**Background**

An integrator of laboratory automation equips structural-biology groups. Each has its own bench, control computer and wash unit. The groups grow protein crystals in 96-well plates. Every well gets a different salt solution, and a tiny drop of scarce protein goes beside it before anything dries. They need a bench-top liquid-dispensing robot, with its pump unit, that sets up such plates.

**Goals**

- Carry 96 different solutions from a screen block to the plate, up to 80 µl each, without mixing them.
- Add protein drops of 100 nl without touching the plate.
- Finish a plate within 2 minutes, washing excluded.
- Hold one plate and one screen block at once, 1 kg in all.
- Rinse whatever dips into the solutions over at least 20 mm.
- Let the user take out the parts that carry the solutions without tools.

**Constraints**

- Labware to ANSI/SLAS: 127.76 by 85.48 mm, 8 by 12 wells at 9 mm pitch; blocks up to 44 mm high.
- Dispensing unit, with all its movements but without hoses: 700 mm wide, 500 mm deep, 750 mm high.
- Dispensing unit at most 35 kg, pump unit at most 10 kg.
- Mains 230 V, 275 W in all.
- The site's wash unit stands under the bench. It feeds and drains through hoses of 6 mm bore, with 8 mm for an overflow.
- Users reach in during work. Downward movement may press with at most 150 N (IEC 61010-1). Parts that close on the frame behind the dispensing head leave 25 mm free (ISO 13854).
- Salt solution will drip and splash.
- 60 machines a year, at no more than €25,000 each for parts and assembly.
- The maker is a precision milling and sheet-metal shop. Its deburring tumbler takes nothing longer than 300 mm, and one fitter builds each machine.

The designer's answer:

**What one plate asks for**

A 100 µl glass syringe with 1.46 mm bore has 1.67 mm² of area, so 80 µl needs 48 mm of stroke. I give the plungers 62 mm, which uses the whole syringe. Each seal drags with about 1.5 N; 96 of them make 144 N, and I design for 150 N.

The labware weighs 1 kg. The head, with its drive and hood, comes to about 7 kg, or 70 N, to be confirmed by weighing.

**Choosing what moves**

| Question | Chosen | Alternative, and why it loses |
|---|---|---|
| Channels | 96 syringes at once | Eight syringes, twelve times: 121 mm down at 20 mm/s and up at 50 mm/s, plus 96 mm of plunger stroke at 20 mm/s, is 13 s a column. That makes 160 s, before any washing between columns |
| Travel | Plates move in X and Y, head only in Z | A travelling head fits the width, but its bridge must carry 7 kg; the deck and labware are about 2.2 kg |
| Bath | On the base, under the head | A third deck place at 158 mm pitch lengthens deck and travel by 158 mm each: 589 + 316 = 905 mm, over the 700 mm limit |
| Vertical screw | 2 mm lead, self-locking | A 10 mm lead is faster, but needs a brake to hold the head without power |
| Covers | Folded sheet | A mould at an estimated €15,000 adds €250 a machine in the first year |

With the stage forward, the head reaches the bath. With it back, the head reaches either plate. The single protein nozzle stands 114 mm to the left and uses the same stage.

**Ninety-six plungers on one screw**

One platen pushes and pulls all plungers. At 150 N, a 2 mm lead and 0.3 efficiency, the screw needs 150 × 0.002 / (2π × 0.3) = 0.16 N m from a 1.2 N m motor. With 4000 counts a turn, one count is 0.5 µm.

The array centre lies 57 mm in front of the screw. The 8.6 N m is taken by guide blocks 48 mm apart: 178 N per pair, or 89 N a block.

The thin needles wander, so a plate with 1 mm holes and funnels guides them near their tips. It hangs on four rods and rides up, by as much as 63 mm, when it meets labware.

| Axis | Force needed, estimated | Rated force | Drive and guides |
|---|---|---|---|
| Stage, Y | 25 N | 60 N | 0.4 N m, 10 mm lead, two 12 mm rails |
| Deck, X | 15 N | 40 N | 0.4 N m, 1:1 belt, 10 mm lead, two 9 mm rails |
| Head, Z | 70 N up | 150 N up | 1.2 N m motor at reduced current, 2 mm lead, two 12 mm rails |
| Plungers | 150 N | 400 N | 1.2 N m, 2 mm lead, two 12 mm rails |
| Nozzle lift | 10 N | 35 N | 0.1 N m, 4 mm lead, one 9 mm rail |

Y, Z and plungers use three copies of one thrust block, with paired angular contact bearings. X uses two small ball bearings 12 mm apart, which also take the belt pull.

**A head that may meet a hand**

Users reach in, so the force is limited. Going down, the motor gets 0.1 A of its 2.8 A: about 0.043 N m. A greased screw can reach 0.45 efficiency, and 2π × 0.043 × 0.45 / 0.002 = 61 N. With the head's weight that is 131 N. At 0.17 A it would be 103 + 70 = 173 N.

The direction signal itself switches the current, so firmware cannot raise it. A stop button cuts all five motors and the pump unit's drives. A hand wheel lifts the head without power.

**Bath and drops**

At full travel the needle tips stand at 38 mm height and the weir at 65 mm, so 27 mm is rinsed. Water runs along twelve grooves, past eight needles in each. The overflow well has its own hose, and a gutter takes drips.

A bought syringe pump draws protein from tubes on the deck and pushes it out again through a fast solenoid valve with a nozzle, which shoots the drops from above the plate.

**Pieces, materials and processes**

| Pieces | Material | Process and what it asks |
|---|---|---|
| Floor | Mild steel S235, zinc | Milled; its weight sits low |
| Frame, carriages, most head plates | Aluminium 6061 | Milled; most are still bare in the model and must be anodised against salt before release; inside corners rounded for the cutter |
| Deck | Aluminium 6061 | Milled, hard-anodised against wear |
| Head sides | Stainless 304 | Milled; they slide in the carrier |
| Most covers, pump box walls | Aluminium 5052, steel DC01 | Laser-cut, mostly folded and powder-coated |
| Studs and knobs; rods | Stainless 303; 420 | Turned; rods hardened and ground |
| Plate springs | Stainless 301, 0.5 mm | Cut and formed |
| Wash tray, wash block | Polypropylene | Milled; stands salt and water |
| Window, guard | Acrylic | Laser-cut; guard bent hot |

Covers over 300 mm, such as the 366 mm stage cover, do not fit the tumbler. They are brushed flat before folding.

Motors, guides, screws, bearings, syringes, valves, pump and power supplies are bought.

**Hoses and cables that follow the stage**

The deck motor's cable is clipped along the left bar and rolls in a loop under the stage. The plunger cable arches from the column top into the hood. Wash hoses hang in loops beside the deck and roll on the bench. This avoids a cable chain, but the hoses will wear and need inspection.

In the pump box a splash wall parts the wet front from board and mains.

**Building and service**

The fitter builds each screw drive aside before fitting it. The base comes first, then the column, stage, head carrier, syringe head, nozzle lift and pump box. The left bar and column wall are dowelled to the floor as the datum; the right-hand ones follow.

The syringe head slides out like a drawer once two hand knobs are removed. A catch holds it if it is let go.

**Check against the brief**

- 80 µl of 96 separate solutions: met; each has its own syringe, and 62 mm × 1.67 mm² = 104 µl.
- 100 nl protein drops: to be tested.
- 2 minutes: to be tested. Lifts, plungers and eight rows of drops take about 20 s; positioning, acceleration and settling come on top.
- 1 kg of labware on two places: met. At the left end of travel a plate's centre is 87 mm and the deck's 33 mm outside the Y rail: 10 N × 87 mm + 12 N × 33 mm = 1.3 N m, or about 2 MPa in the 97 by 6 mm saddle. At the right end a plate stands 95 mm outside, but the deck's centre stays inside.
- 20 mm rinsed: met, 27 mm for the needles and 21 mm for the protein nozzle. Its holder sits 36 mm above the tip, so with the nozzle 51 mm down it stays 1 mm above the wash well's rim at 137 mm height. The tip is then at 102 mm, 21 mm below the drain's lower edge and 2 mm above the well's floor. With 23 mm, the holder would meet the rim with the tip only 9 mm below that edge. The guard, which starts 15 mm above the rim, rises 36 of its 45 mm.
- Removal without tools: met. The syringe head, which carries the 96 solutions, is held by its two knobs. The protein valve is held by a set screw with a knurled nut locked on it; a bare one would need a key.
- Standard labware: met. A 44 mm block tops out at 140 mm, 15 mm under the raised guide's lips.
- Size: met; 597 mm wide, 454 mm deep, 639 mm high.
- Mass: met on the weight budget, 31 kg and 8.4 kg.
- 230 V, 275 W: to be tested. The supplies deliver 200 + 75 W, and their losses come on top if everything runs at once. The loads are smaller: 120 W for motors on a 5 A feed and about 50 W besides, or 200 W at 85% efficiency.
- 150 N: not shown yet for the head, and to be tested on every machine. The sum gives 61 + 70 = 131 N, but at 0.5 efficiency, above which a screw no longer locks itself, it is 68 + 70 = 138 N, with a weight that is only estimated. The head must be weighed before release, and made lighter if it exceeds 150 − 68 = 82 N. The nozzle lift meets the limit: 60 N at its peak and about 10 N of weight make 70 N. Whether the head still comes down at 0.1 A has to be tried; at 0.3 efficiency it takes about 70 × 0.002 × (1 / 0.3 − 2) / 2π = 0.03 N m of the 0.043. The plunger drive presses with 400 N or more. Hood and head enclose it during work, but with the head out it is open. A switch on the foot plate, which the seated head holds closed, then disables its driver.
- 25 mm free: missed. 25 mm stay free over the thrust block and the column slot's lower edge, but inside the slot the nut's lug closes on its two stop pins. There only the limited downward force protects a finger. A bellows under the carriage must keep fingers out; how it folds into 25 mm and where it is fastened have to be worked out. At its rear stop the stage stays 26 mm clear of the column and the post beside it; a stop 19 mm further back would leave 7 mm. All tubes and wells are in reach.
- Wash hoses: met, 6 mm bore and 8 mm for the overflow.
- Drips and splashes: coated covers, drip cover and splash wall are provided, the frame's anodising not yet; to be tested.
- €25,000: not costed. The shared thrust block, folded covers and bought drives serve it.

Three risks remain. Raised needles end 1 mm inside the guide's plate; on rods 12 mm shorter they would stand 4 mm below its lips. But the plate gives way when it is pushed up, or when the head comes down on a hand, so hands must still keep clear of the tips. This stays open: a sensor that stops the head when the plate lifts before it reaches the labware has to be worked out. A wet tip can also leave salt in its hole, which the bath doesn't reach, so the plate needs wiping. The nozzle lift has no brake; only motor detent and nut friction hold it. A constant-force spring must carry its weight; its force and its place beside the rail have to be worked out.

The model has neither the bellows, nor the plate's sensor, nor the spring. All three must be made before release.

design.py (build123d, millimetres) builds the pieces and their assembly, and ends with product, the parts list, where each made piece names the folder of its shop programs. Its other words: bodies: what moves as one, the first standing still; joins: how the copies of a body hold; joints: a tree, each at 0 in the pose drawn; stops: copies that meet at the end of a range; couples: gears, screws, belts and cables; followers: pushed along until they touch; cables: drawn only; order: each copy with the way it comes from, and how far; show: about six seconds of the product at work; beside: lies by the product; edge: stands at a table's edge; carries: the load of its use; yearly: how many are made in a year; spec: the ratings, loads, sizes and flows of such a product; drives: what moves each axis; tools: tool points with their payload. Part 1 of 5:

FILE: design.py
"""Protein crystallization dispenser: 96-syringe head, nano channel, X-Y stage and pump box.

The datum lies on the bench under the middle of the needle array. Plates and covers that exist once are drawn about
that datum, or about the pump box's own, so that mating pieces share their hole patterns. Pairs are (from, to).
"""
import math
from dataclasses import dataclass, replace
from functools import cache

from build123d import *


RIGHT, LEFT, BACK, FRONT, UP, DOWN = (1, 0, 0), (-1, 0, 0), (0, 1, 0), (0, -1, 0), (0, 0, 1), (0, 0, -1)
SIDES = (-1, 1)
ADD, CUT = Mode.ADD, Mode.SUBTRACT

# ---------------------------------------------------------------- sizes

SHEET, BEND_R = 1.5, 1.5
EDGE_BREAK = 0.3  # laser-cut metal is tumbled to this, or brushed before it is bent
TRAVEL = {"y": (-2, 121), "x": (-190, 30), "z": (-125, 2), "plungers": (-0.5, 62), "nano": (-70, 1), "syringe": (-30, 0)}
LEAD = {"y": 10, "x": 10, "z": 2, "plungers": 2, "nano": 4}
FINGER_GAP = 25  # ISO 13854: what stays free under the head's carriage and carrier at the end of their travel
TRUNK_D, HOSE_D, CONDUIT_D = 5, 8, 9  # an axis' cable, a wash hose, and the sleeve of the nano lines
CLIP_WALL, CLIP_TAB_T, CLIP_REACH = 0.6, 1.2, 5.5  # P-clips; the reach is from the line to the screw

# Base
HALF = 104
BASE_Y, FLOOR_Z = (-140, 266.5), (16, 26)
SIDE_BAR_X, SIDE_BAR_TOP = (92, HALF), 59
FRONT_PLATE_Y, FRONT_PLATE_TOP = (BASE_Y[0] - 3, BASE_Y[0]), 66
FRONT_BAR_Y, FRONT_BAR_STEP, DRIP_Z = (-131, -121), 4, (62, 64)
FEET = [(s * 88, y) for s in SIDES for y in (-85, 232)]
DRIP_POSTS = [(-70, 86), (35, 86)]
TRAY_HALF, TRAY_Y, TRAY_TOP, TRAY_WALL, TRAY_R = 62, (-50, 70), 70, 5, 10
TRAY_FRONT_R = 3  # leaves a flat seat for the inlet's seal
TRAY_LEFT, PORT_WALL, SUMP_W, SPILLWAY_W = -77, 7, 10.5, 7  # the tray's left end holds the sump and the overflow well
WEIR_Z, TRAY_FLOOR, OVERFLOW_Z, GROOVE_Z, CHANNEL_Z, SUMP_Z, GROOVE_W = 65, 59, 52, 37, 34, 30.5, 6.2
FEED_Y, MOAT_Y, GUTTER_OUT, GUTTER_W, GUTTER_DEPTH = (-44.5, -32.5), (42, 62), 4, 6.5, 3
PORT_PITCH, PORT_Z, BARB_STEM, BARB_BORE, OVERFLOW_BORE = 30, 36, 27, 4, 6
FILL_Y, DUMP_Y, OVERFLOW_Y, DRAIN_Y = [sum(FEED_Y) / 2 + k * PORT_PITCH for k in range(4)]
PORT_Y = (FILL_Y, DUMP_Y, DRAIN_Y, OVERFLOW_Y)
BAR_CLIP_Y, BAR_CLIP_Z = (76, -62), 52  # the X motor's cable on the left bar, above the barbs
BARB_THREAD_L, SEAL_T, SEAL_GAP = 9, 1.5, 1.2  # the flat seal under each hose barb, free and squeezed

# Y axis
Y_RAIL_X, Y_RAIL_Y, Y_BLOCK_Y = 98, (-138, 107), (-118, -58)
Y_SCREW_X, Y_SCREW_Z, Y_THRUST_Y = 72, 49, 73
Y_HOLDER_X, Y_HOLDER_Y, Y_NECK_X = (63, 83), (-110, -90), 76

# Stage and deck
SADDLE_X, SADDLE_Y, SADDLE_Z = (-173, 185), (-157, -60), (72, 78)
EAR_CLEARANCE = 6  # between the saddle and the lowered guide plate
X_RAIL_X, X_RAIL_Y, X_BLOCK_X = (-160, 170), (-140, -68), (52, 112)
X_SCREW_Y, X_SCREW_Z = -167, 83.5
X_BELT_CENTRES, X_BELT_SLOPE, PULLEY_D = 54, 41, 12.2  # GT2, 20 teeth, belt of 148 mm
X_MOTOR_Y = X_SCREW_Y + X_BELT_CENTRES * math.cos(math.radians(X_BELT_SLOPE))
X_MOTOR_Z = X_SCREW_Z - X_BELT_CENTRES * math.sin(math.radians(X_BELT_SLOPE))
X_PLATE_X, X_PLATE_REAR, X_BOSS_X, X_TAIL_X, X_END_X = (156, 164), -84, 140, (-173, -157), (185, 192)
X_SPACER_L, X_CAP_T, PULLEY_L, X_LOCK_NUT_H = 12, 1.5, 16.7, 2.5
BELT_GUARD_T, BELT_GUARD_GAP, BELT_GUARD_REAR, BELT_LID_Y, BELT_LIP_Z, BELT_NOTCH = 2.5, 1, -100, (-153, -145), 88, (171, -140)
X_LEAD_Y, CLIP_X, TAIL_CLIP_AT, X_TAIL_FOOT = -118, (-120, 40), (-169, -145), 61  # the X motor's cable on the stage
HOSE_CLIP_AT = (-125, 75.5)  # the wash block's two hoses, at the stage's left end
X_CARRIAGE_X, X_CARRIAGE_Z, X_LUG_X = (25, 139), (88, 92), (72, 92)
STAGE_COVER_X, STAGE_COVER_Y, STAGE_COVER_Z, STAGE_COVER_R = (-174, 192), (-178, -158), (71, 95), 3
SKIRT_X, SKIRT_Y, SKIRT_Z = 106, -153, 25
DECK_X, DECK_Y, DECK_Z = (-126, 243), (-157, -51), (85, 96)
NEST_X, NEST_Y = (6, 164), -104  # crystal plate and screen block
LABWARE = (127.76, 85.48)  # ANSI/SLAS 1 footprint
STUD_D, STUD_H, STUD_SHANK, STUD_REACH, STUD_PAIR = 7, 6.5, 7.5, (68.5, 47), (33, 22)
SPRING_L, SPRING_T, SPRING_GAP, SPRING_SET = 30, 0.5, 3, 8
SPRING_LIP_L, SPRING_KNEE, SPRING_TOP, SPRING_FLARE = 9, 3.8, 7, 2.2
SPRING_FOOT_L, SPRING_FOOT_Y, SPRING_SCREW_X, SPRING_HOLE = 23, (-8, -2.8), (3, 20), 2.7
WASH_X, WASH_Y, WASH_FOOT = (-116, -84), (-144, -82), 103
TUBE_TOWER_X, TUBE_TOWER_TOP, WELL_TOWER_Y, WELL_TOWER_TOP = -98, 132, -106, 137
WELL_AT, WASH_PORT_Z = (-96, -94), (106, 125)

# Column
COLUMN_X, COLUMN_Y, COLUMN_TOP_Z = (94, HALF), (110.5, BASE_Y[1]), (418, 428)
CROWN_HALF, CROWN_Y, SLOT_HALF, SLOT_Z = 64, 100, 38, (145, 409)
CROWN_ROOT = CROWN_HALF + 5  # the step is slanted to clear the brake's die
SPINE_Y, SPINE_FOOT = (144, 156), 80
RAIL_X, Z_RAIL_Z, Z_BLOCK_Z, Z_THRUST_Z = 31, (147.5, 417.5), (332, 386), 164
Z_CARRIAGE_Z, CARRIAGE_HALF, RIB_X, LUG_HALF, LUG_H = (Z_THRUST_Z + FINGER_GAP - TRAVEL["z"][0], 404), 46, (27, 36), 11, 12
NUT_L, NUT_NOTCH_HALF, CROSS_RIB_Z = 12, 15, (346, 362)  # the Z nut lies in a notch of its carriage
Z_LUG_Z = (Z_CARRIAGE_Z[0] + NUT_L, Z_CARRIAGE_Z[0] + NUT_L + LUG_H)
WHEEL_D, WHEEL_H, WHEEL_GAP, WHEEL_WAY = 32, 12, 1, 7  # the hand wheel on the column's top lifts the head without power
GROOVE_HALF, GROOVE_DEPTH = 9.4, 6.4  # where a lead screw passes its carriage
BOARD_SIZE, BOARD_Z, BOARD_INSET, BOARD_T, BOARD_LIFT = (170, 140), 300, 5, 1.6, 8
MOTION_PLUGS = {"stop": (-63, 61), "fan": (-46, 61), "usb": (-33.5, 61), "link": (-16, 61), "plungers": (22, 61), "nano": (57, 61),
                "power": (-64, -61), "y": (-24, -61), "z": (22, -61), "x": (57, -61), "wash": (-42, 28)}
SUPPLY_Y, SUPPLY_Z, FAN_Z = 232, 190, 370
INLET_AT, SOCKET_Y, SOCKET_Z, GLAND_AT = (238, 70), 200, (85, 55, 145), (176, 110)
STOP_AT, EARTH_AT, LOOP_HOLE, NANO_LEAD_AT = (225, 375), (238, 125), (-58, 205), (-84, 409)
Z_LEAD_X, LEAD_WAY, LEAD_SLIT, HOSE_WAY, GLAND_THREAD, BOND_AT = 66, 8, 5, 12, (20, 1.5), (-70, 125)

# One screw drive serves Y, Z and the plungers; lengths run from the thrust block toward the motor
AXIS_H, THRUST_L, THRUST_LAND, THRUST_FOOT, COUPLING_S, MOTOR_S, MOTOR_PLATE_T = 13, 16, 4.3, 19.5, (24, 48), 58, 10
LOCK_NUT_H, JOURNAL_END, TAIL_FLOAT, CAP_T = 3, 23, 1, 3
NIP = 0.3  # a pair of fixed bearings stands so far out of its seat, and the cap clamps their outer rings

# Head carrier and hood
BACK_PLATE_Y, BACK_PLATE_Z, FOOT_PLATE_T = (70, 80), (266, 590), 8
FINGER_NOTCH = SLOT_HALF + 4  # in the carrier, over the lower edge of the column's slot
P_RAIL_Z, P_BLOCK_Z, P_THRUST_Z = (337, 487), (356, 404), 500
CROSSHEAD_Y, CROSSHEAD_Z, PLATEN_FRONT, PLATEN_T, GIB_X = (45, 57), (330, 422), -26, 14, (56, 59)
STOP_BAR_HALF, STOP_BAR_Y, STOP_BAR_Z, STOP_SCREW_AT, STOP_SCREW_L = 23, (48, BACK_PLATE_Y[0]), (308, 322), (17, 53), 25
GIB_LIP_Z, GIB_LIP_Y, GIB_RAMP, PLATEN_BEVEL = 326.2, 18, (6, 1.5), 1
HOOD_Y, HOOD_HALF, HOOD_FOOT, HOOD_KNEE = (-47, 97), 62, 331, 447
HOOD_TOP, HOOD_TOP_HALF, HOOD_TOP_FRONT, HOOD_BACK_T = 635, 50, 26, 2
CHEEK_X, CHEEK_TOP, CHEEK_LAND = (HOOD_HALF, 67), 449, -28
RUNNER_FRONT, RUNNER_RAMP, HEAD_PLAY, HEAD_LIFT, CATCH_Y, CATCH_DEPTH = 0, (5, 3), 0.25, 0.2, 20, 1.5
KNOB_AT, KNOB_D, KNOB_L = (56, 339), 20, 21
KNOB_THREAD, KNOB_STUD, KNOB_CONE, KNOB_SEAT = 5, 7, (6.6, 10), (6, 9)  # a 90 degree cone and its seat in the cheek
HOOD_LEAD_AT = (-26, 618)

# Syringe head
PITCH, COLUMNS, ROWS = 9, 12, 8  # ANSI/SLAS 4 well grid
WELLS = [((i - (COLUMNS - 1) / 2) * PITCH, (j - (ROWS - 1) / 2) * PITCH) for i in range(COLUMNS) for j in range(ROWS)]
HEAD_X, HEAD_Y, HEAD_REAR, HEAD_Z = (59.5, 64.5), 42, 46, (228, 330)
BARREL_PLATE_TOP, LEDGE_TOP, LUG_TOP, LUG_X, LUG_Y = 243, 232, 240, 77.5, 31
UPPER_PLATE_Z, CLAMP_Z, PLUNGER_PLATE_Z, PACK_Y = (312, 318), (319, 321), (323, 327), 35.5
PAD_T, PACK_BOSS_D, PACK_SCREWS = 1.5, 4.6, [(u * 4 * PITCH, v * 2 * PITCH) for u in (-1, 0, 1) for v in SIDES]
PLUNGER_PLATE_X, RETAINER_X, WING_Y, PIN_AT = 52.5, 55.5, 15, (30, 262)
EAR_Y, EAR_TOP, TOOTH_Y, TOOTH_TOP, TRACK_Z, SIDE_BEVEL = (43, 66), 346, 58, 351, (320.5, 327), 0.5
BARREL_D, BARREL_BORE, BARREL_FOOT, NEEDLE_TIP = 6.5, 1.46, 238, 163
BORE_FLOOR, TIP_GAP = 8, PLUNGER_PLATE_Z[0] - CLAMP_Z[1]  # at home the plungers stand 2 mm off the glass
WINDOW_T, WINDOW_HALF, WINDOW_Z, WINDOW_SCREW_X = 2, 58, (244, 319), (-48, -16, 16, 48)
GUIDE_X, GUIDE_Y, GUIDE_Z, LIP_X, LIP_T, LIP_Z = 76, 50, (162, 165), 62.5, 2.5, 155  # the raised needles end inside the plate
GUIDE_HOLE, GUIDE_MOUTH, ROD_AT, ROD_D, BUSH_D, BUSH_FLANGE = 1, 5.6, (72.5, 37), 3.9, 6, 1
ROD_TOP = LUG_TOP + BUSH_FLANGE

# Nano channel
POST_X, POST_Y, POST_TOP = (-116, -HALF), (106, 160), 420
LIFT_X, LIFT_FRONT, LIFT_Z = (-123, -76), 69, (190, 424)
NANO_PLATE_Y, NANO_RAIL_X, NANO_RAIL_Z, NANO_BLOCK_Z = (100, POST_Y[0]), -110, (215, 335), 310
NANO_SCREW_AT, NANO_SHELF_Z, NANO_SLIDE_Y, NANO_SLIDE_Z = (-92, 85), (350, 359), (77, 90), (298, 346)
ARM_Z, ARM_WEB_X, ARM_HEAD_Y = (322, 346), (-113, -105), (-25, 8)
NOZZLE_AT, NOZZLE_TIP, NANO_ROD_SPAN = (-114, -15), 153, 28
ARM_COVER_X, ARM_COVER_Y, ARM_COVER_Z, HOSE_AT = (-135, -93), (-30, 66), (269, 361), (ARM_WEB_X[0] - CLIP_WALL - CONDUIT_D / 2, 28)
HOLDER_Z, GUARD_BLOCK_Z, GUARD_Y, GUARD_FOOT, GUARD_T = (189, 197), (214, 224), (-28, 0), 152, 2
LINE_SLOT_W, LINE_NOTCH_W, LINE_NOTCH_DEPTH = 9, 14, 30  # guard block and guard ride up past the valve's tube and leads

# Pump box, about the middle of its front on the bench
PUMP_BOX = Pos(-424, 170, 0)
BOX_HALF, BOX_DEPTH, BOX_Z, BOX_FLANGE, BOX_FLOOR_Z = 75, 410, (7, 242), 20, (10, 14)
BOX_WINDOW_HALF, BOX_WINDOW_Z, BOX_SCREW_X, BOX_SCREW_Z = 51.5, (63, 220), 62, (80, 202)
PUMP_X, PUMP_Z, PUMP_W, PUMP_H, PUMP_DEPTH = 23, 78, 44.5, 127, 110
COUPLER_X, COUPLER_Z = -37.5, [86 + 27 * k for k in range(5)]
SENSOR_SOCKET_AT, TOGGLE_AT, REGULATOR_AT, GAUGE_AT = (-18, 163), (-13, 101), (-18, 291), (355, 170)
D_SUB_HOLES, D_SUB_SHELL = 47, (41.3, 10.7)  # 25-pole D-sub; its rear shell keeps the two nuts from turning
JACK_POST_Z, JACK_STUD, JACK_THREAD, JACK_SEAT, JACK_SCREW_L = (1, 6), 6, 4.3, 16, 13.5  # its M3 screw lock
PUMP_BOARD_SIZE, PUMP_BOARD_AT = (70, 120), (-18, 195)
PUMP_PLUGS = {"power": (-12, 51), "link": (10, 51), "compressor": (28, 24), "pump": (28, -22), "panel": (0, -51), "switch": (-28, -28),
              "air valve": (-28, -17)}
SPLASH_Y, PUMP_WAY, WALL_WAY, PUMP_WAY_AT, WALL_WAY_AT = 116, 14, 25, (PUMP_X, 100), (-28, 112)
COMPRESSOR_AT, AIR_VALVE_AT, FILTER_AT, BOX_SUPPLY_AT = (42, 180), (-38, 80), (42, 255), (0, 335)
BOX_INLET_AT, BOX_SOCKET_AT, BOX_EARTH_AT, BOX_BOND_AT = (-25, 90), (30, 90), (-30, 266), (-25, 140)
BOTTLES = [Pos(-637, 130, 0) * Rot(0, 0, 42), Pos(-591, 387, 0) * Rot(0, 0, -62)]
BOTTLE_D = 101
BENCH_EDGE = -135
WALL_PLUGS = [(0, 360), (0, 425)]

# ---------------------------------------------------------------- features


def facing(way, points):
    """Places whose z axis points along way."""
    return [Location(Plane(p, z_dir=way)) for p in points]


def frame(origin, x_dir, z_dir):
    return Location(Plane(origin, x_dir=x_dir, z_dir=z_dir))


def about(middle, half):
    return middle - half, middle + half


def prism(axis, span, corners, mode=ADD):
    """Extrudes an outline along x, y or z. A corner is (u, v) on the other two axes, or (u, v, radius)."""
    low, high = sorted(span)
    plane = {"x": Plane.YZ.offset(low), "y": Plane.XZ.offset(-high), "z": Plane.XY.offset(low)}[axis]
    with BuildSketch(plane) as outline:
        Polygon(*[corner[:2] for corner in corners], align=None)
        for u, v, *radius in corners:
            if radius and radius[0]:
                fillet(outline.vertices().sort_by_distance((u, v, 0))[0], radius[0])
    extrude(outline.sketch, amount=high - low, dir=plane.z_dir, mode=mode)


def slab(x, y, z, mode=ADD, radius=0, axis="z"):
    """A block between limits, with its edges along axis rounded."""
    span, u, v = {"x": (x, y, z), "y": (y, x, z), "z": (z, x, y)}[axis]
    prism(axis, span, [(u[0], v[0], radius), (u[1], v[0], radius), (u[1], v[1], radius), (u[0], v[1], radius)], mode)


def mirrored(corners):
    """A whole outline from its right half."""
    return [*corners, *[(-u, *rest) for u, *rest in reversed(corners)]]


def turned(profile, places=(Location(),), mode=ADD):
    """Revolves a profile of (radius, z) about the z axis of each place."""
    solid = Solid.revolve(Face(Wire.make_polygon([(r, 0, z) for r, z in profile])), 360, Axis.Z)
    add([solid.moved(place) for place in places], mode=mode)


def ring(bore, d, z, places=(Location(),), mode=ADD):
    turned([(bore / 2, z[0]), (d / 2, z[0]), (d / 2, z[1]), (bore / 2, z[1])], places, mode)


def bored(d, depth, places, lead_in=0):
    """Flat-bottomed or through holes, from each place down."""
    mouth = [(d / 2 + lead_in, 0), (d / 2, -lead_in)] if lead_in else [(d / 2, 0)]
    turned([(0, 0), *mouth, (d / 2, -depth), (0, -depth)], places, CUT)


def hexagon(across_flats, z, mode=ADD):
    with BuildSketch(Plane.XY.offset(z[0])) as section:
        RegularPolygon(across_flats / 2, 6, major_radius=False)
    extrude(section.sketch, amount=z[1] - z[0], mode=mode)


def slots(plane, centres, length, width, depth, rotation=0):
    with BuildSketch(plane) as pattern:
        with Locations(*centres):
            SlotOverall(length, width, rotation=rotation)
    extrude(pattern.sketch, amount=-depth, mode=CUT)


def trimmed(corners, point, keep):
    """What is left of a flat outline on one side of a bend's tangent line."""
    left = []
    for a, b in zip(corners, corners[1:] + corners[:1]):
        from_a, from_b = (a - point).dot(keep), (b - point).dot(keep)
        if from_a >= 0:
            left.append(a)
        if from_a * from_b < 0:
            left.append(a + (b - a) * (from_a / (from_a - from_b)))
    return left


def folded(thickness, radius, outward, *panels):
    """Bent sheet through its sharp outside corners. Each flange starts with the edge along which it is bent."""
    panels = [[Vector(p) for p in panel] for panel in panels]
    normals, flats, bends = [Vector(outward)], [list(panel) for panel in panels], []
    for child, (a, b, *_) in enumerate(panels[1:], 1):
        parent = next(k for k in range(child) if all(abs((p - panels[k][0]).dot(normals[k])) < 1e-3 for p in (a, b)))
        along = (b - a).normalized()
        middles = [sum(panels[k], Vector()) / len(panels[k]) - a for k in (parent, child)]
        back, onward = [(m - along * m.dot(along)).normalized() for m in middles]
        axis, angle = onward.cross(back).normalized(), 180 - back.get_angle(onward)
        normals.append(normals[parent].rotate(Axis((0, 0, 0), axis), angle))
        to_centre = -(radius + thickness) if onward.dot(normals[parent]) < 0 else radius
        setback = abs(to_centre) * math.tan(math.radians(angle / 2))
        for k, way in ((parent, back), (child, onward)):
            flats[k] = trimmed(flats[k], a + way * setback, way)
        bends.append((parent, child, a, along, back, onward, setback, to_centre, axis, angle))
    for flat, normal in zip(flats, normals):
        extrude(Face(Wire.make_polygon(flat)), amount=thickness, dir=-normal)
    for parent, child, a, along, back, onward, setback, to_centre, axis, angle in bends:
        ends = [[(p - a).dot(along) for p in flats[k] if abs((p - a).dot(way) - setback) < 1e-4]
                for k, way in ((parent, back), (child, onward))]
        root, through = a + back * setback, normals[parent] * -thickness
        p, q = root + along * max(map(min, ends)), root + along * min(map(max, ends))
        revolve(Face(Wire.make_polygon([p, q, q + through, p + through])), Axis(root + normals[parent] * to_centre, axis), angle)


# ---------------------------------------------------------------- fasteners

CAP, SUNK, PAN, GRUB = "ISO4762", "ISO10642", "ISO7045", "ISO4026"
# thread: pitch, tap drill, clearance hole, cap head, pan head, pan height, key
METRIC = {2: (0.4, 1.6, 2.4, 3.8, 4, 1.6, 1.5), 2.5: (0.45, 2.05, 2.9, 4.5, 5, 2.1, 2), 3: (0.5, 2.5, 3.4, 5.5, 5.6, 2.4, 2.5),
          4: (0.7, 3.3, 4.5, 7, 8, 3.1, 3), 5: (0.8, 4.2, 5.5, 8.5, 9.5, 3.7, 4)}
DRILL_POINT = math.tan(math.radians(20))
DOWEL_D, DOWEL_L, CLINCH_D = 4, 12, 4.2
DOWEL_SLOT_L, DOWEL_SLOT_W, DOWEL_SLOT_DEPTH = 6, DOWEL_D + 0.03, DOWEL_L / 2 + 0.5


@dataclass(frozen=True)
class Screws:
    """Like screws: each place lies where the head bears, with its z axis toward the driver."""
    standard: str
    d: float
    length: float
    places: list

    def on(self, *frames):
        return replace(self, places=[f * place for f in frames for place in self.places])

    def copies(self):
        return [place * make_screw(self.standard, self.d, self.length) for place in self.places]


def cleared(screws, counterbore=0, bevel=0):
    """Clearance holes, counterbored or countersunk by so much above the bearing face. A counterbore's rim may be bevelled."""
    _, _, hole, head, *_ = METRIC[screws.d]
    if screws.standard == SUNK:
        mouth = [(0, counterbore), (1.12 * screws.d + counterbore, counterbore), (hole / 2, hole / 2 - 1.12 * screws.d)]
    elif counterbore:
        r = head / 2 + 0.5
        rim = [(r + bevel, counterbore), (r, counterbore - bevel)] if bevel else [(r, counterbore)]
        mouth = [(0, counterbore), *rim, (r, 0), (hole / 2, 0)]
    else:
        mouth = [(0, 0), (hole / 2, 0)]
    turned([*mouth, (hole / 2, -screws.length), (0, -screws.length)], screws.places, CUT)


def threaded(d, depth, places):
    """Blind tapped holes, with the tap drill's run-out below the thread."""
    pitch, drill, *_ = METRIC[d]
    end = depth + 2 * pitch
    turned([(0, 0), (d / 2, 0), (d / 2, -depth), (drill / 2, -depth), (drill / 2, -end), (0, -end - drill / 2 * DRILL_POINT)], places, CUT)


def tapped(screws, through=0):
    """The threads for these screws: blind, or right through to so far past the tip."""
    if through:
        bored(screws.d, screws.length + through, screws.places)
    else:
        threaded(screws.d, screws.length + 1.6 * METRIC[screws.d][0], screws.places)


def reamed(d, depth, places):
    """Blind dowel holes, with a lead-in and the drill's run-out."""
    r, end, lead_in = d / 2 - 0.05, depth + 1, 0.3
    turned([(0, 0), (d / 2 + lead_in, 0), (d / 2, -lead_in), (d / 2, -depth), (r, -depth), (r, -end), (0, -end - r * DRILL_POINT)], places, CUT)


def dowel_slot(pair):
    """The second dowel of a pair enters a slot along their line: it sets the angle, and leaves their distance free."""
    fixed, free = pair
    plane = Plane(free.position, x_dir=free.position - fixed.position, z_dir=free.z_axis.direction)
    slots(plane, [(0, 0)], DOWEL_SLOT_L, DOWEL_SLOT_W, DOWEL_SLOT_DEPTH)


def hole_and_slot(pair):
    reamed(DOWEL_D, DOWEL_L / 2, pair[:1])
    dowel_slot(pair)


def shifted(places, z, flip=False):
    return [place * Pos(0, 0, z) * Rot(180 * flip, 0, 0) for place in places]


def square(side, z=0):
    return [(u * side / 2, v * side / 2, z) for u in SIDES for v in SIDES]


# ---------------------------------------------------------------- bought guides and drives, and where they sit


@dataclass(frozen=True)
class Guide:
    """A miniature profile rail and its block. Rail and block run along x and stand on z = 0."""
    width: float
    rail_h: float
    pitch: float
    first_hole: float
    head_z: float
    block_w: float
    block_l: float
    block_z: tuple
    holes: tuple

    def rail_holes(self, length):
        return [(self.first_hole + k * self.pitch, 0, self.head_z) for k in range(int((length - self.first_hole - 4) // self.pitch) + 1)]

    def block_holes(self, grip=0):
        return [(u * self.holes[0] / 2, v * self.holes[1] / 2, self.block_z[1] + grip) for u in SIDES for v in SIDES]


@dataclass(frozen=True)
class Motor:
    """A NEMA stepper: its face is at z = 0 and its shaft points to -z."""
    side: float
    length: float
    holes: float
    thread: float
    pilot: float
    shaft: tuple
    encoder: tuple
    rotor: tuple


MGN9 = Guide(9, 6.5, 20, 5, 3, 20, 28.9, (2, 10), (10, 15))
MGN12 = Guide(12, 8, 25, 10, 3.5, 27, 34.7, (3, 13), (15, 20))
NEMA11 = Motor(28, 45, 23, 2.5, 22, (5, 145), (20, 10), (14, 24))
NEMA17 = Motor(42, 38, 31, 3, 22, (5, 24), (26, 12), (22, 18))
NEMA23 = Motor(56.4, 56, 47.14, 4, 38.1, (6.35, 21), (38, 11), (28, 28))
B626, B726, B695, PRESS = (6, 19, 6), (6, 19, 6), (5, 13, 4), 0.01
NEMA23_FLANGE, NEMA23_HOLE = 5, 5.1
PILOT_PLAY, NUT_THREAD, NANO_NUT_THREAD, PORT_THREAD = 0.1, (12, 1), (8, 0.75), (10, 1)
BUFFER_D, BUFFER_X, SHOULDER_W, SHOULDER_H = 8, 8, 3, 1.2

Y_RAILS = [frame((s * Y_RAIL_X, Y_RAIL_Y[0], SIDE_BAR_TOP), BACK, UP) for s in SIDES]
Y_BLOCKS = [frame((s * Y_RAIL_X, y, SIDE_BAR_TOP), BACK, UP) for s in SIDES for y in Y_BLOCK_Y]
X_RAILS = [Pos(X_RAIL_X[0], y, SADDLE_Z[1]) for y in X_RAIL_Y]
X_BLOCKS = [Pos(x, y, SADDLE_Z[1]) for y in X_RAIL_Y for x in X_BLOCK_X]
Z_RAILS = [frame((s * RAIL_X, SPINE_Y[0], Z_RAIL_Z[0]), UP, FRONT) for s in SIDES]
Z_BLOCKS = [frame((s * RAIL_X, SPINE_Y[0], z), UP, FRONT) for s in SIDES for z in Z_BLOCK_Z]
P_RAILS = [frame((s * RAIL_X, BACK_PLATE_Y[0], P_RAIL_Z[0]), UP, FRONT) for s in SIDES]
P_BLOCKS = [frame((s * RAIL_X, BACK_PLATE_Y[0], z), UP, FRONT) for s in SIDES for z in P_BLOCK_Z]
NANO_RAIL = frame((NANO_RAIL_X, NANO_PLATE_Y[0], NANO_RAIL_Z[0]), UP, FRONT)
NANO_BLOCK = frame((NANO_RAIL_X, NANO_PLATE_Y[0], NANO_BLOCK_Z), UP, FRONT)

Z_SCREW_Y, P_SCREW_Y = SPINE_Y[0] - AXIS_H, BACK_PLATE_Y[0] - AXIS_H
Y_DRIVE = frame((Y_SCREW_X, Y_THRUST_Y, Y_SCREW_Z), LEFT, BACK)
Z_DRIVE = frame((0, Z_SCREW_Y, Z_THRUST_Z), RIGHT, DOWN)
P_DRIVE = frame((0, P_SCREW_Y, P_THRUST_Z), LEFT, UP)
DRIVES = [Y_DRIVE, Z_DRIVE, P_DRIVE]
X_DRIVE = frame((X_PLATE_X[0], X_SCREW_Y, X_SCREW_Z), BACK, RIGHT)
Y_SCREW_L, Z_SCREW_L, P_SCREW_L = Y_THRUST_Y - FRONT_BAR_Y[1], COLUMN_TOP_Z[0] - Z_THRUST_Z, 112
THRUST_TOP, X_PAIR_TOP = THRUST_L + NIP, X_PLATE_X[1] - X_PLATE_X[0] + NIP
X_SHOULDER, X_SCREW_L = X_PAIR_TOP - 2 * B695[2] - X_SPACER_L, X_PLATE_X[0] - X_TAIL_X[1]
X_THREAD = (X_PAIR_TOP + PULLEY_L - 1, X_PAIR_TOP + PULLEY_L + X_LOCK_NUT_H + 1)
SMALL_MOTORS = [Y_DRIVE * Pos(0, 0, MOTOR_S) * Rot(0, 0, 180), frame((X_PLATE_X[0], X_MOTOR_Y, X_MOTOR_Z), DOWN, LEFT)]
LARGE_MOTORS = [drive * Pos(0, 0, MOTOR_S) for drive in (Z_DRIVE, P_DRIVE)]
NANO_MOTOR = Pos(*NANO_SCREW_AT, NANO_SHELF_Z[1]) * Rot(0, 0, -90)
PULLEYS = [X_DRIVE * Pos(0, 0, X_PAIR_TOP), frame((X_PLATE_X[1] + NIP, X_MOTOR_Y, X_MOTOR_Z), UP, RIGHT)]
Y_NUT = frame((Y_SCREW_X, Y_HOLDER_Y[1], Y_SCREW_Z), LEFT, BACK)
X_NUT = frame((X_LUG_X[1], X_SCREW_Y, X_SCREW_Z), BACK, RIGHT)
Z_NUT = frame((0, Z_SCREW_Y, Z_LUG_Z[0]), RIGHT, DOWN)
P_NUT = frame((0, P_SCREW_Y, CROSSHEAD_Z[1]), LEFT, UP)
NANO_NUT = frame((*NANO_SCREW_AT, NANO_SLIDE_Z[0]), RIGHT, DOWN)
HAND_WHEEL = frame((0, Z_SCREW_Y, COLUMN_TOP_Z[1] + WHEEL_GAP + WHEEL_H), RIGHT, DOWN)
WHEEL_STUB = HAND_WHEEL.position.Z - COLUMN_TOP_Z[0] - B626[2]
THRUST_BEARINGS = [drive * Pos(0, 0, THRUST_LAND + k * B726[2]) for drive in DRIVES for k in (0, 1)]
BEARINGS = [Y_DRIVE * Pos(0, 0, -Y_SCREW_L - B626[2]), Z_DRIVE * Pos(0, 0, -Z_SCREW_L - B626[2])]
X_BEARINGS = [X_DRIVE * Pos(0, 0, z) for z in (X_SHOULDER, X_PAIR_TOP - B695[2], -X_SCREW_L - B695[2])]
X_SPACERS = X_BEARINGS[0] * Pos(0, 0, B695[2])
LOCK_NUTS = [drive * Pos(0, 0, THRUST_TOP + k * LOCK_NUT_H) for drive in DRIVES for k in (0, 1)]


def ends(joint, centres, length):
    """Where the buffers of a slide stand, for blocks of that length."""
    reach = (length + BUFFER_D) / 2
    return min(centres) - reach + TRAVEL[joint][0], max(centres) + reach + TRAVEL[joint][1]


Y_BUFFERS = facing(UP, [(Y_SCREW_X, y, FLOOR_Z[1]) for y in ends("y", Y_HOLDER_Y, 0)])
X_BUFFERS = facing(UP, [(x, X_RAIL_Y[0] - 9, SADDLE_Z[1]) for x in ends("x", X_BLOCK_X, MGN9.block_l)])
# The two strong drives are stopped at the lug of their nut, by a buffer on each side of the screw; going down, the plungers meet a hard stop
Z_BUFFERS = facing(FRONT, [(s * BUFFER_X, SPINE_Y[0], z) for z in ends("z", Z_LUG_Z, 0) for s in SIDES])
P_BUFFERS = facing(FRONT, [(s * BUFFER_X, BACK_PLATE_Y[0], ends("plungers", CROSSHEAD_Z, 0)[1]) for s in SIDES])
NANO_BUFFERS = facing(FRONT, [(NANO_RAIL_X + 9, NANO_PLATE_Y[0], z) for z in ends("nano", [NANO_BLOCK_Z], MGN9.block_l)])
BUFFERS = {"y": Y_BUFFERS, "x": X_BUFFERS, "z": Z_BUFFERS, "plungers": P_BUFFERS, "nano": NANO_BUFFERS}
# Each home sensor looks along its +y at the side of a block, 1 mm away
HOME_SENSORS = [frame((Y_HOLDER_X[0] - 5, Y_HOLDER_Y[0] + 8, FLOOR_Z[1]), FRONT, UP),
                Pos(X_BLOCK_X[1] + 16, X_RAIL_Y[1] - 15, SADDLE_Z[1]),
                frame((RAIL_X + 18.5, SPINE_Y[0], Z_BLOCK_Z[1]), UP, FRONT),
                frame((RAIL_X + 18.5, BACK_PLATE_Y[0], P_BLOCK_Z[0] + 6), UP, FRONT),
                frame((NANO_RAIL_X + 15, NANO_PLATE_Y[0], NANO_BLOCK_Z), UP, FRONT)]

STUDS = [(x + u * dx, NEST_Y + v * dy) for x in NEST_X for u in SIDES for v in SIDES
         for dx, dy in ((STUD_PAIR[0], STUD_REACH[1]), (STUD_REACH[0], STUD_PAIR[1]))]
CLAMPING_STUDS = [(x, y) for x, y in STUDS if X_CARRIAGE_X[0] < x < X_CARRIAGE_X[1]]
PLAIN_STUDS = [stud for stud in STUDS if stud not in CLAMPING_STUDS]
# The springs push labware against the left and rear studs
NEST_RIGHT, NEST_FRONT = LABWARE[0] - STUD_REACH[0] + STUD_D / 2, NEST_Y + STUD_REACH[1] - STUD_D / 2 - LABWARE[1]
SPRINGS = [place for x in NEST_X for place in (
    Pos(x - SPRING_L / 2, NEST_FRONT - SPRING_GAP, DECK_Z[1]) * Rot(0, 0, SPRING_SET),
    Pos(x + NEST_RIGHT + SPRING_GAP, NEST_Y - SPRING_L / 2, DECK_Z[1]) * Rot(0, 0, 90 + SPRING_SET))]
TRAY_PORTS = facing(LEFT, [(TRAY_LEFT, y, PORT_Z) for y in PORT_Y])
WASH_PORTS = facing(LEFT, [(WASH_X[0], WELL_AT[1], z) for z in WASH_PORT_Z])
TRAY_BARBS, WASH_BARBS = shifted(TRAY_PORTS, SEAL_GAP), shifted(WASH_PORTS, SEAL_GAP)
TRAY_TAILS = shifted(TRAY_BARBS, BARB_STEM)
# A clip's line runs along its x, and its tab points along its y
BAR_CLIPS = [frame((-HALF, y, BAR_CLIP_Z), BACK, LEFT) for y in BAR_CLIP_Y]
STAGE_CLIPS = [frame((*TAIL_CLIP_AT, X_TAIL_FOOT), BACK, DOWN), *[Pos(x, X_LEAD_Y, SADDLE_Z[1]) for x in CLIP_X]]
HOSE_CLIP = frame((X_TAIL_X[0], *HOSE_CLIP_AT), BACK, LEFT)
CONDUIT_CLIP = frame((ARM_WEB_X[0], HOSE_AT[1], sum(ARM_Z) / 2), UP, LEFT)
GUIDE_RODS = [(u * ROD_AT[0], v * ROD_AT[1]) for u in SIDES for v in SIDES]
NANO_RODS = [(NOZZLE_AT[0] + s * NANO_ROD_SPAN / 2, NOZZLE_AT[1]) for s in SIDES]
KNOB_SEATS = [frame((s * CHEEK_X[1], *KNOB_AT), BACK, (s, 0, 0)) for s in SIDES]
KNOBS = shifted(KNOB_SEATS, (KNOB_CONE[0] - KNOB_SEAT[1]) / 2)
HOOD_LEAN = math.atan2(HOOD_HALF - HOOD_TOP_HALF, HOOD_TOP - HOOD_KNEE)
HOOD_POSTS = facing(BACK, [(s * 38, BACK_PLATE_Y[1], BACK_PLATE_Z[1] - 8) for s in SIDES])
HOOD_POST_L = HOOD_Y[1] - HOOD_BACK_T - BACK_PLATE_Y[1]
MOTION_BOARD = frame((0, SPINE_Y[1] + BOARD_LIFT, BOARD_Z), LEFT, BACK)
PUMP_BOARD = Pos(*PUMP_BOARD_AT, BOX_FLOOR_Z[1] + BOARD_LIFT)
SUPPLY = frame((COLUMN_X[0], SUPPLY_Y, SUPPLY_Z), DOWN, LEFT)
FAN = frame((0, COLUMN_Y[1], FAN_Z), RIGHT, FRONT)
INLET = frame((-HALF, *INLET_AT), BACK, LEFT)
BOX_INLET = frame((BOX_INLET_AT[0], BOX_DEPTH, BOX_INLET_AT[1]), RIGHT, BACK)
COLUMN_SOCKETS = facing(LEFT, [(-HALF, SOCKET_Y, z) for z in SOCKET_Z])
BOX_SOCKET = frame((BOX_SOCKET_AT[0], BOX_DEPTH, BOX_SOCKET_AT[1]), RIGHT, BACK)
COLUMN_BOND = frame((BOND_AT[0], COLUMN_Y[1] + SHEET, BOND_AT[1]), DOWN, BACK)
BOX_BOND = frame((BOX_BOND_AT[0], BOX_DEPTH, BOX_BOND_AT[1]), DOWN, BACK)
STAGE_GLAND, LOOP_GLAND = frame((-HALF, *GLAND_AT), BACK, LEFT), Pos(*LOOP_HOLE, COLUMN_TOP_Z[1])
HOOD_GLAND = frame((HOOD_LEAD_AT[0], HOOD_Y[1], HOOD_LEAD_AT[1]), RIGHT, BACK)
LEAD_GROMMET, LIFT_GROMMET = facing(FRONT, [(NANO_LEAD_AT[0], y, NANO_LEAD_AT[1]) for y in (COLUMN_Y[0] - SHEET, NANO_PLATE_Y[0])])
HOSE_GROMMET = Pos(*HOSE_AT, ARM_COVER_Z[1])
STOP_BUTTON = frame((HALF, *STOP_AT), BACK, RIGHT)
PUMP = Pos(PUMP_X, 0, PUMP_Z)
PUMP_GROMMET, WALL_GROMMET = facing(FRONT, [(x, SPLASH_Y, z) for x, z in (PUMP_WAY_AT, WALL_WAY_AT)])
COUPLERS = [frame((COUPLER_X, SHEET, z), UP, FRONT) for z in COUPLER_Z]
SENSOR_SOCKET = frame((SENSOR_SOCKET_AT[0], SHEET, SENSOR_SOCKET_AT[1]), UP, FRONT)
JACK_POSTS = [SENSOR_SOCKET * Pos(s * D_SUB_HOLES / 2, 0, 0) for s in SIDES]
TOGGLE = frame((TOGGLE_AT[0], SHEET, TOGGLE_AT[1]), UP, FRONT)
REGULATOR = Pos(*REGULATOR_AT, BOX_Z[1])
GAUGE = frame((BOX_HALF, *GAUGE_AT), BACK, RIGHT)
BOX_FEET = [(u * 64, BOX_DEPTH / 2 + v * 160) for u in SIDES for v in SIDES]
# The bought units on the pump box floor, each with the two tapped holes of its foot
BOX_UNITS = {"Compressor": (COMPRESSOR_AT, [(0, -25), (0, 25)]), "Air valve": (AIR_VALVE_AT, [(0, -18), (0, 18)]),
             "Air filter": (FILTER_AT, [(-10, 0), (10, 0)]), "Box supply": (BOX_SUPPLY_AT, [(0, -27.5), (0, 27.5)])}


def hood_half(z):
    return HOOD_HALF - (z - HOOD_KNEE) * math.tan(HOOD_LEAN)


def board_holes(size, z=0):
    columns = (-1, 0, 1) if size == BOARD_SIZE else SIDES
    return [(u * (size[0] / 2 - BOARD_INSET), v * (size[1] / 2 - BOARD_INSET), z) for u in columns for v in SIDES]


def clip_pattern(d):
    return Screws(PAN, 3, 6, facing(UP, [(0, d / 2 + CLIP_REACH, CLIP_TAB_T)]))


BOARD_POSTS = [MOTION_BOARD * Pos(p) for p in board_holes(BOARD_SIZE, -BOARD_LIFT)]
PUMP_BOARD_POSTS = [PUMP_BOARD * Pos(p) for p in board_holes(PUMP_BOARD_SIZE, -BOARD_LIFT)]

# ---------------------------------------------------------------- screws and dowels

# Set screws but the valve's, lead nuts, the valve's knob and the screws of rails, blocks and motors go in with thread locker
UNDER = FLOOR_Z[0] + 5.5  # heads sunk in the floor's underside
FOOT_SCREWS = Screws(CAP, 4, 12, facing(DOWN, [(x, y, FLOOR_Z[0] - 6) for x, y in FEET]))
SIDE_BAR_SCREWS = Screws(CAP, 5, 16, facing(DOWN, [(s * Y_RAIL_X, y, UNDER) for s in SIDES for y in (-105, (FILL_Y + DUMP_Y) / 2, 90)]))
COLUMN_SCREWS = Screws(CAP, 5, 16, facing(DOWN, [(s * (HALF - 5.5), y, UNDER) for s in SIDES for y in (122, 186, 255)]))
# The left side is the datum: its bar and its column wall are dowelled to the floor, and the right ones follow them
COLUMN_DOWELS = facing(UP, [(5 - HALF, y, FLOOR_Z[1]) for y in (138, 222)])
BAR_DOWELS = facing(UP, [(-Y_RAIL_X, y, FLOOR_Z[1]) for y in (-75, 75)])
TRAY_DOWELS = facing(UP, [(s * 5 * PITCH, 0, FLOOR_Z[1]) for s in SIDES])
FRONT_BAR_SCREWS = Screws(SUNK, 4, 20, [p for s in SIDES for p in facing((s, 0, 0), [(s * HALF, sum(FRONT_BAR_Y) / 2, 38)])])
FRONT_PLATE_SCREWS = Screws(SUNK, 3, 8, facing(FRONT, [(s * x, FRONT_PLATE_Y[0], z) for s in SIDES for x, z in ((Y_RAIL_X, 45), (85, 21))]))
DRIP_SCREWS = Screws(PAN, 3, 8, facing(UP, [(x, y, DRIP_Z[1]) for x, y in [*[(s * 50, sum(FRONT_BAR_Y) / 2) for s in SIDES], *DRIP_POSTS]]))
Y_MOTOR_PLATE_SCREWS = Screws(CAP, 4, 12, facing(DOWN, [(Y_SCREW_X + s * 8, Y_THRUST_Y + MOTOR_S - MOTOR_PLATE_T / 2, UNDER) for s in SIDES]))

Y_RAIL_SCREWS = Screws(CAP, 3, 10, facing(UP, MGN12.rail_holes(Y_RAIL_Y[1] - Y_RAIL_Y[0]))).on(*Y_RAILS)
X_RAIL_HOLES = MGN9.rail_holes(X_RAIL_X[1] - X_RAIL_X[0])
X_RAIL_SCREWS = Screws(CAP, 3, 8, facing(UP, [X_RAIL_HOLES[k] for k in (0, 2, 4, 6, 8, 10, 11, 14, 16)])).on(*X_RAILS)
Z_RAIL_SCREWS = Screws(CAP, 3, 10, facing(UP, MGN12.rail_holes(Z_RAIL_Z[1] - Z_RAIL_Z[0]))).on(*Z_RAILS)
P_RAIL_SCREWS = Screws(CAP, 3, 10, facing(UP, MGN12.rail_holes(P_RAIL_Z[1] - P_RAIL_Z[0]))).on(*P_RAILS)
NANO_RAIL_SCREWS = Screws(CAP, 3, 8, facing(UP, MGN9.rail_holes(NANO_RAIL_Z[1] - NANO_RAIL_Z[0]))).on(NANO_RAIL)
Y_BLOCK_SCREWS = Screws(CAP, 3, 6, facing(UP, MGN12.block_holes(2.8))).on(*Y_BLOCKS)
X_BLOCK_SCREWS = Screws(SUNK, 3, 6, facing(UP, MGN9.block_holes(3))).on(*X_BLOCKS)
Z_BLOCK_SCREWS = Screws(CAP, 3, 10, facing(UP, MGN12.block_holes(6.8))).on(*Z_BLOCKS)
P_BLOCK_SCREWS = Screws(CAP, 3, 12, facing(UP, MGN12.block_holes(8.8))).on(*P_BLOCKS)
NANO_BLOCK_SCREWS = Screws(CAP, 3, 16, facing(UP, MGN9.block_holes(NANO_SLIDE_Y[1] - NANO_SLIDE_Y[0]))).on(NANO_BLOCK)

THRUST_PATTERN = Screws(CAP, 3, 12, facing(BACK, [(s * 16, 6 - AXIS_H, z) for s in SIDES for z in (4, 12)]))
THRUST_SCREWS = THRUST_PATTERN.on(Z_DRIVE, P_DRIVE)
Y_THRUST_SCREWS = replace(THRUST_PATTERN, length=22).on(Y_DRIVE)
CAP_PATTERN = Screws(CAP, 2.5, 10, facing(UP, [(u * 9.5, v * 9 - 0.5, THRUST_TOP + CAP_T) for u in SIDES for v in SIDES]))
BEARING_CAP_SCREWS = CAP_PATTERN.on(*DRIVES)
X_CAP_PATTERN = Screws(CAP, 2.5, 8, facing(UP, [(s * 6.5, s * 7, X_PAIR_TOP + X_CAP_T) for s in SIDES]))
X_CAP_SCREWS = X_CAP_PATTERN.on(X_DRIVE)
MOTOR_PLATE_PATTERN = Screws(CAP, 4, 20, facing(FRONT, [(s * 38, -AXIS_H - 10, MOTOR_S - MOTOR_PLATE_T / 2) for s in SIDES]))
MOTOR_PLATE_SCREWS = MOTOR_PLATE_PATTERN.on(Z_DRIVE, P_DRIVE)
LARGE_MOTOR_PATTERN = Screws(CAP, 4, 14, facing(UP, square(NEMA23.holes, MOTOR_S + NEMA23_FLANGE)))
LARGE_MOTOR_SCREWS = LARGE_MOTOR_PATTERN.on(Z_DRIVE, P_DRIVE)
SMALL_MOTOR_SCREWS = Screws(CAP, 3, 8, facing(DOWN, square(NEMA17.holes, -4.5))).on(*SMALL_MOTORS)
X_MOTOR_WASHERS = shifted(SMALL_MOTOR_SCREWS.places[4:], -0.5)
NANO_MOTOR_SCREWS = Screws(CAP, 2.5, 12, facing(DOWN, square(NEMA11.holes, NANO_SHELF_Z[0] - NANO_SHELF_Z[1]))).on(NANO_MOTOR)
GRUB_S, FLAT = (28.5, 43), 0.5
COUPLING_SCREWS = Screws(GRUB, 3, 6, [drive * place for drive, motor in zip(DRIVES, (NEMA17, NEMA23, NEMA23))
                                      for place in facing(BACK, [(0, d / 2 - FLAT + 6, s) for d, s in zip((5, motor.shaft[0]), GRUB_S)])])
PULLEY_SCREWS = Screws(GRUB, 3, 4, facing(BACK, [(0, 2.5 - FLAT + 4, 5.8)])).on(*PULLEYS)
WHEEL_SCREWS = Screws(GRUB, 3, 12, facing(BACK, [(0, 2.5 - FLAT + 12, WHEEL_H / 2)])).on(HAND_WHEEL)
SENSOR_SCREWS = Screws(CAP, 2.5, 8, facing(UP, [(-3, 0, 3.3)])).on(*HOME_SENSORS)

SADDLE_SEAT = SADDLE_Z[1] - 3.2  # heads sunk in the saddle; the play of their holes lets Y nut and X tail line up with the rails
Y_HOLDER_SCREWS = Screws(CAP, 3, 8, facing(UP, [((Y_NECK_X + Y_HOLDER_X[1]) / 2, y, SADDLE_SEAT) for y in about(sum(Y_HOLDER_Y) / 2, 5.5)]))
X_PLATE_MID, X_TAIL_MID = sum(X_PLATE_X) / 2, X_TAIL_X[0] + 7
X_MOUNT_SCREWS = Screws(CAP, 3, 8, facing(UP, [(x, y, SADDLE_SEAT) for x, ys in ((X_TAIL_MID, (-131, -119)), (X_PLATE_MID, (-131, -90))) for y in ys]))
X_PLATE_DOWELS = facing(UP, [(X_PLATE_MID, y, SADDLE_Z[0]) for y in (-122, -99)])
# These two bear on the sides of the left Y blocks, and square the saddle to their rail
SADDLE_DOWELS = facing(UP, [((MGN12.block_w + DOWEL_D) / 2 - Y_RAIL_X, y, SADDLE_Z[0]) for y in Y_BLOCK_Y])
X_END_SCREWS = Screws(SUNK, 3, 14, facing(RIGHT, [(X_END_X[1], y, sum(SADDLE_Z) / 2) for y in (-130, -108)]))

STAGE_COVER_SCREWS = Screws(PAN, 3, 6, facing(FRONT, [(x, STAGE_COVER_Y[0], 85) for x in (X_TAIL_X[0] + 5, sum(X_END_X) / 2)]))
CLIP_SCREWS, HOSE_CLIP_SCREWS = clip_pattern(TRUNK_D).on(*STAGE_CLIPS, *BAR_CLIPS), clip_pattern(HOSE_D).on(HOSE_CLIP)
SPRING_PATTERN = Screws(PAN, 2.5, 4, facing(UP, [(x, sum(SPRING_FOOT_Y) / 2, SPRING_T) for x in SPRING_SCREW_X]))
SPRING_SCREWS = SPRING_PATTERN.on(*SPRINGS)
WASH_BLOCK_SCREWS = Screws(CAP, 3, 10, facing(UP, [(WASH_X[1] - 6.5, y, WASH_FOOT - 3.5) for y in (-134, -113)]))

SPINE_MID = sum(SPINE_Y) / 2
SPINE_SCREWS = Screws(CAP, 5, 16, [p for s in SIDES for p in facing((s, 0, 0), [(s * (HALF - 5.5), SPINE_MID, z) for z in (110, 250, 380)])])
SPINE_DOWELS = [p for s in SIDES for p in facing((s, 0, 0), [(s * COLUMN_X[0], SPINE_MID, z) for z in (150, 330)])]
COLUMN_TOP_SCREWS = Screws(SUNK, 4, 20, facing(UP, [(s * (HALF - 5), y, COLUMN_TOP_Z[1]) for s in SIDES for y in (128, 250)]))
COLUMN_FRONT_SCREWS = Screws(PAN, 3, 8, facing(FRONT, [(s * (HALF - 5), COLUMN_Y[0] - SHEET, z) for s in SIDES for z in (170, 395)]))
COLUMN_BACK_SCREWS = Screws(PAN, 3, 8, facing(BACK, [(s * (HALF - 5), COLUMN_Y[1] + SHEET, z) for s in SIDES for z in (50, 220, 390)]))
BOARD_SCREWS = Screws(PAN, 3, 6, shifted(BOARD_POSTS, BOARD_LIFT + BOARD_T))
SUPPLY_HOLES = [(u * 75, v * 18) for u in SIDES for v in SIDES if u == v]
SUPPLY_SCREWS = Screws(SUNK, 3, 14, facing(DOWN, [(x, y, COLUMN_X[0] - HALF) for x, y in SUPPLY_HOLES])).on(SUPPLY)
FAN_T = 15
FAN_SCREWS = Screws(PAN, 4, 25, facing(DOWN, square(50, -SHEET))).on(FAN)
FAN_NUTS = shifted(FAN_SCREWS.places, -SHEET - FAN_T, True)
INLET_PATTERN = Screws(PAN, 3, 8, facing(UP, [(s * 20, 0, 3) for s in SIDES]))
INLET_SCREWS, BOX_INLET_SCREWS = INLET_PATTERN.on(INLET), replace(INLET_PATTERN, length=6).on(BOX_INLET)
EARTH_SCREWS = Screws(PAN, 4, 6, facing(RIGHT, [(-COLUMN_X[0] + 0.8, *EARTH_AT)]))

RIB_MID = sum(RIB_X) / 2
BACK_PLATE_SCREWS = Screws(CAP, 4, 16, facing(FRONT, [  # below and between the plunger rails, so that the carrier comes off whole
    (s * x, BACK_PLATE_Y[0] + 4.5, z) for s in SIDES for x, z in ((RIB_MID, Z_CARRIAGE_Z[0] + 5.5), (12, sum(CROSS_RIB_Z) / 2))]))
BACK_PLATE_DOWELS = facing(FRONT, [(s * RIB_MID, BACK_PLATE_Y[1], 330) for s in SIDES])
STOP_BAR_SCREWS = Screws(CAP, 5, 25, facing(FRONT, [(s * 6.5, STOP_BAR_Y[0] + 5.5, sum(STOP_BAR_Z) / 2) for s in SIDES]))
STOP_BAR_DOWELS = facing(BACK, [(s * STOP_SCREW_AT[0], STOP_BAR_Y[1], sum(STOP_BAR_Z) / 2) for s in SIDES])
STOP_NUTS = facing(UP, [(s * STOP_SCREW_AT[0], STOP_SCREW_AT[1], STOP_BAR_Z[1]) for s in SIDES])
STOP_SCREWS = Screws(CAP, 5, STOP_SCREW_L, shifted(STOP_NUTS, CROSSHEAD_Z[0] + TRAVEL["plungers"][0] - STOP_SCREW_L - STOP_BAR_Z[1], True))
PLATEN_SCREWS = Screws(CAP, 4, 16, facing(BACK, [(s * x, CROSSHEAD_Y[1] - 4.5, HEAD_Z[1] + PLATEN_T / 2) for s in SIDES for x in (15, 37)]))
GIB_PATTERN = Screws(SUNK, 3, 10, facing(RIGHT, [(GIB_X[1], y, HEAD_Z[1] + PLATEN_T / 2) for y in (-16, 16)]))
GIBS = [Location(), Rot(0, 0, 180)]
GIB_SCREWS = GIB_PATTERN.on(*GIBS)
BACK_PLATE_MID, FOOT_PLATE_Z = sum(BACK_PLATE_Y) / 2, (BACK_PLATE_Z[0] - FOOT_PLATE_T, BACK_PLATE_Z[0])
FOOT_PLATE_SCREWS = Screws(CAP, 4, 12, facing(DOWN, [(s * 50, BACK_PLATE_MID, FOOT_PLATE_Z[0] + 4.2) for s in SIDES]))
CHEEK_FOOT_SCREWS = Screws(CAP, 2.5, 10, facing(DOWN, [(s * sum(CHEEK_X) / 2, y, FOOT_PLATE_Z[0] + 4) for s in SIDES for y in (53, 62, 81, 90)]))
CHEEK_SCREWS = Screws(SUNK, 4, 12, [p for s in SIDES for p in facing((s, 0, 0), [(s * CHEEK_X[1], BACK_PLATE_MID, z) for z in (280, 426)])])
HEAD_PINS = facing(FRONT, [(s * PIN_AT[0], HEAD_REAR, PIN_AT[1]) for s in SIDES])
HEAD_SWITCH = Pos(48, HEAD_REAR, BACK_PLATE_Z[0])  # on the foot plate, where the seated head presses it
HEAD_SWITCH_PATTERN = Screws(PAN, 2, 10, facing(UP, [(s * 4.75, 9, 6.4) for s in SIDES]))
HEAD_SWITCH_SCREWS = HEAD_SWITCH_PATTERN.on(HEAD_SWITCH)
HOOD_SCREWS = Screws(SUNK, 3, 8, [p for s in SIDES for p in facing((s, 0, 0), [(s * CHEEK_X[1], -36, 345)])])
HOOD_SIDE_SCREWS = Screws(PAN, 3, 6, [p for s in SIDES for p in facing(
    (s * math.cos(HOOD_LEAN), 0, math.sin(HOOD_LEAN)), [(s * hood_half(z), HOOD_Y[1] - 11, z) for z in (475, 612)])])
HOOD_BACK_SCREWS = Screws(PAN, 3, 6, shifted(HOOD_POSTS, HOOD_POST_L + HOOD_BACK_T))
HOOD_NUTS = shifted(HOOD_SCREWS.places, CHEEK_X[0] - CHEEK_X[1] - SHEET, True)
HOOD_BACK_NUTS = shifted(HOOD_SIDE_SCREWS.places, -SHEET - HOOD_BACK_T, True)

UPPER_MID = sum(UPPER_PLATE_Z) / 2
HEAD_SIDE_SCREWS = Screws(PAN, 3, 10, [p for s in SIDES for p in facing((s, 0, 0), [(s * HEAD_X[1], k * PITCH, 237.5) for k in (-2, 0, 2)])])
HEAD_TOP_SCREWS = Screws(SUNK, 3, 10, [p for s in SIDES for p in facing((s, 0, 0), [(s * HEAD_X[1], k * PITCH, UPPER_MID) for k in (-2, 2)])])
HEAD_BACK_SCREWS = Screws(SUNK, 3, 8, facing(BACK, [(s * 45, HEAD_REAR, z) for s in SIDES for z in (234, UPPER_MID)]))
CLAMP_SCREWS = Screws(SUNK, 2.5, 6, facing(UP, [(x, y, CLAMP_Z[1]) for x, y in PACK_SCREWS]))
RETAINER_SCREWS = Screws(SUNK, 2.5, 6, facing(UP, [(x, y, HEAD_Z[1]) for x, y in PACK_SCREWS]))
WINDOW_TOP_SCREWS = Screws(PAN, 3, 8, facing(FRONT, [(x, -HEAD_Y - 2 * WINDOW_T, 325) for x in WINDOW_SCREW_X]))
WINDOW_BAR_SCREWS = Screws(PAN, 3, 10, facing(FRONT, [(x, -HEAD_Y - 3 * WINDOW_T, 234) for x in WINDOW_SCREW_X]))
ROD_TOP_SCREWS = Screws(PAN, 2.5, 6, facing(UP, [(x, y, ROD_TOP + 0.5) for x, y in GUIDE_RODS]))
ROD_FOOT_SCREWS = Screws(SUNK, 2.5, 8, facing(DOWN, [(x, y, GUIDE_Z[0]) for x, y in GUIDE_RODS]))

POST_SCREWS = Screws(CAP, 5, 16, facing(LEFT, [(POST_X[0] + 5.5, 128, z) for z in (70, 215, 360)]))
NANO_PLATE_SCREWS = Screws(SUNK, 4, 14, facing(FRONT, [(-111, NANO_PLATE_Y[0], z) for z in (203, 352, 412)]))
SHELF_SCREWS = Screws(SUNK, 3, 12, facing(BACK, [(x, NANO_PLATE_Y[1], NANO_SHELF_Z[0] + 3.5) for x in about(NANO_SCREW_AT[0], 6)]))
ARM_SCREWS = Screws(CAP, 3, 16, facing(BACK, [(sum(ARM_WEB_X) / 2, NANO_SLIDE_Y[1] - 3.5, z) for z in about(sum(ARM_Z) / 2, 6)]))
CONDUIT_CLIP_SCREWS = clip_pattern(CONDUIT_D).on(CONDUIT_CLIP)
NANO_ROD_SCREWS = Screws(GRUB, 3, 8, facing(FRONT, [(x, y - ROD_D / 2 - 8, sum(ARM_Z) / 2) for x, y in NANO_RODS]))
HOLDER_SCREWS = Screws(CAP, 2.5, 10, facing(DOWN, [(x, y, HOLDER_Z[0] + 3) for x, y in NANO_RODS]))
VALVE_SCREWS = Screws(GRUB, 3, 16, facing(BACK, [(NOZZLE_AT[0], NOZZLE_AT[1] + 3 + 16, HOLDER_Z[0] + 17)]))
VALVE_KNOB = VALVE_SCREWS.places[0] * Pos(0, 0, -10)  # turned by hand, 1 mm behind the holder
GUARD_X = about(NOZZLE_AT[0], 20.5)
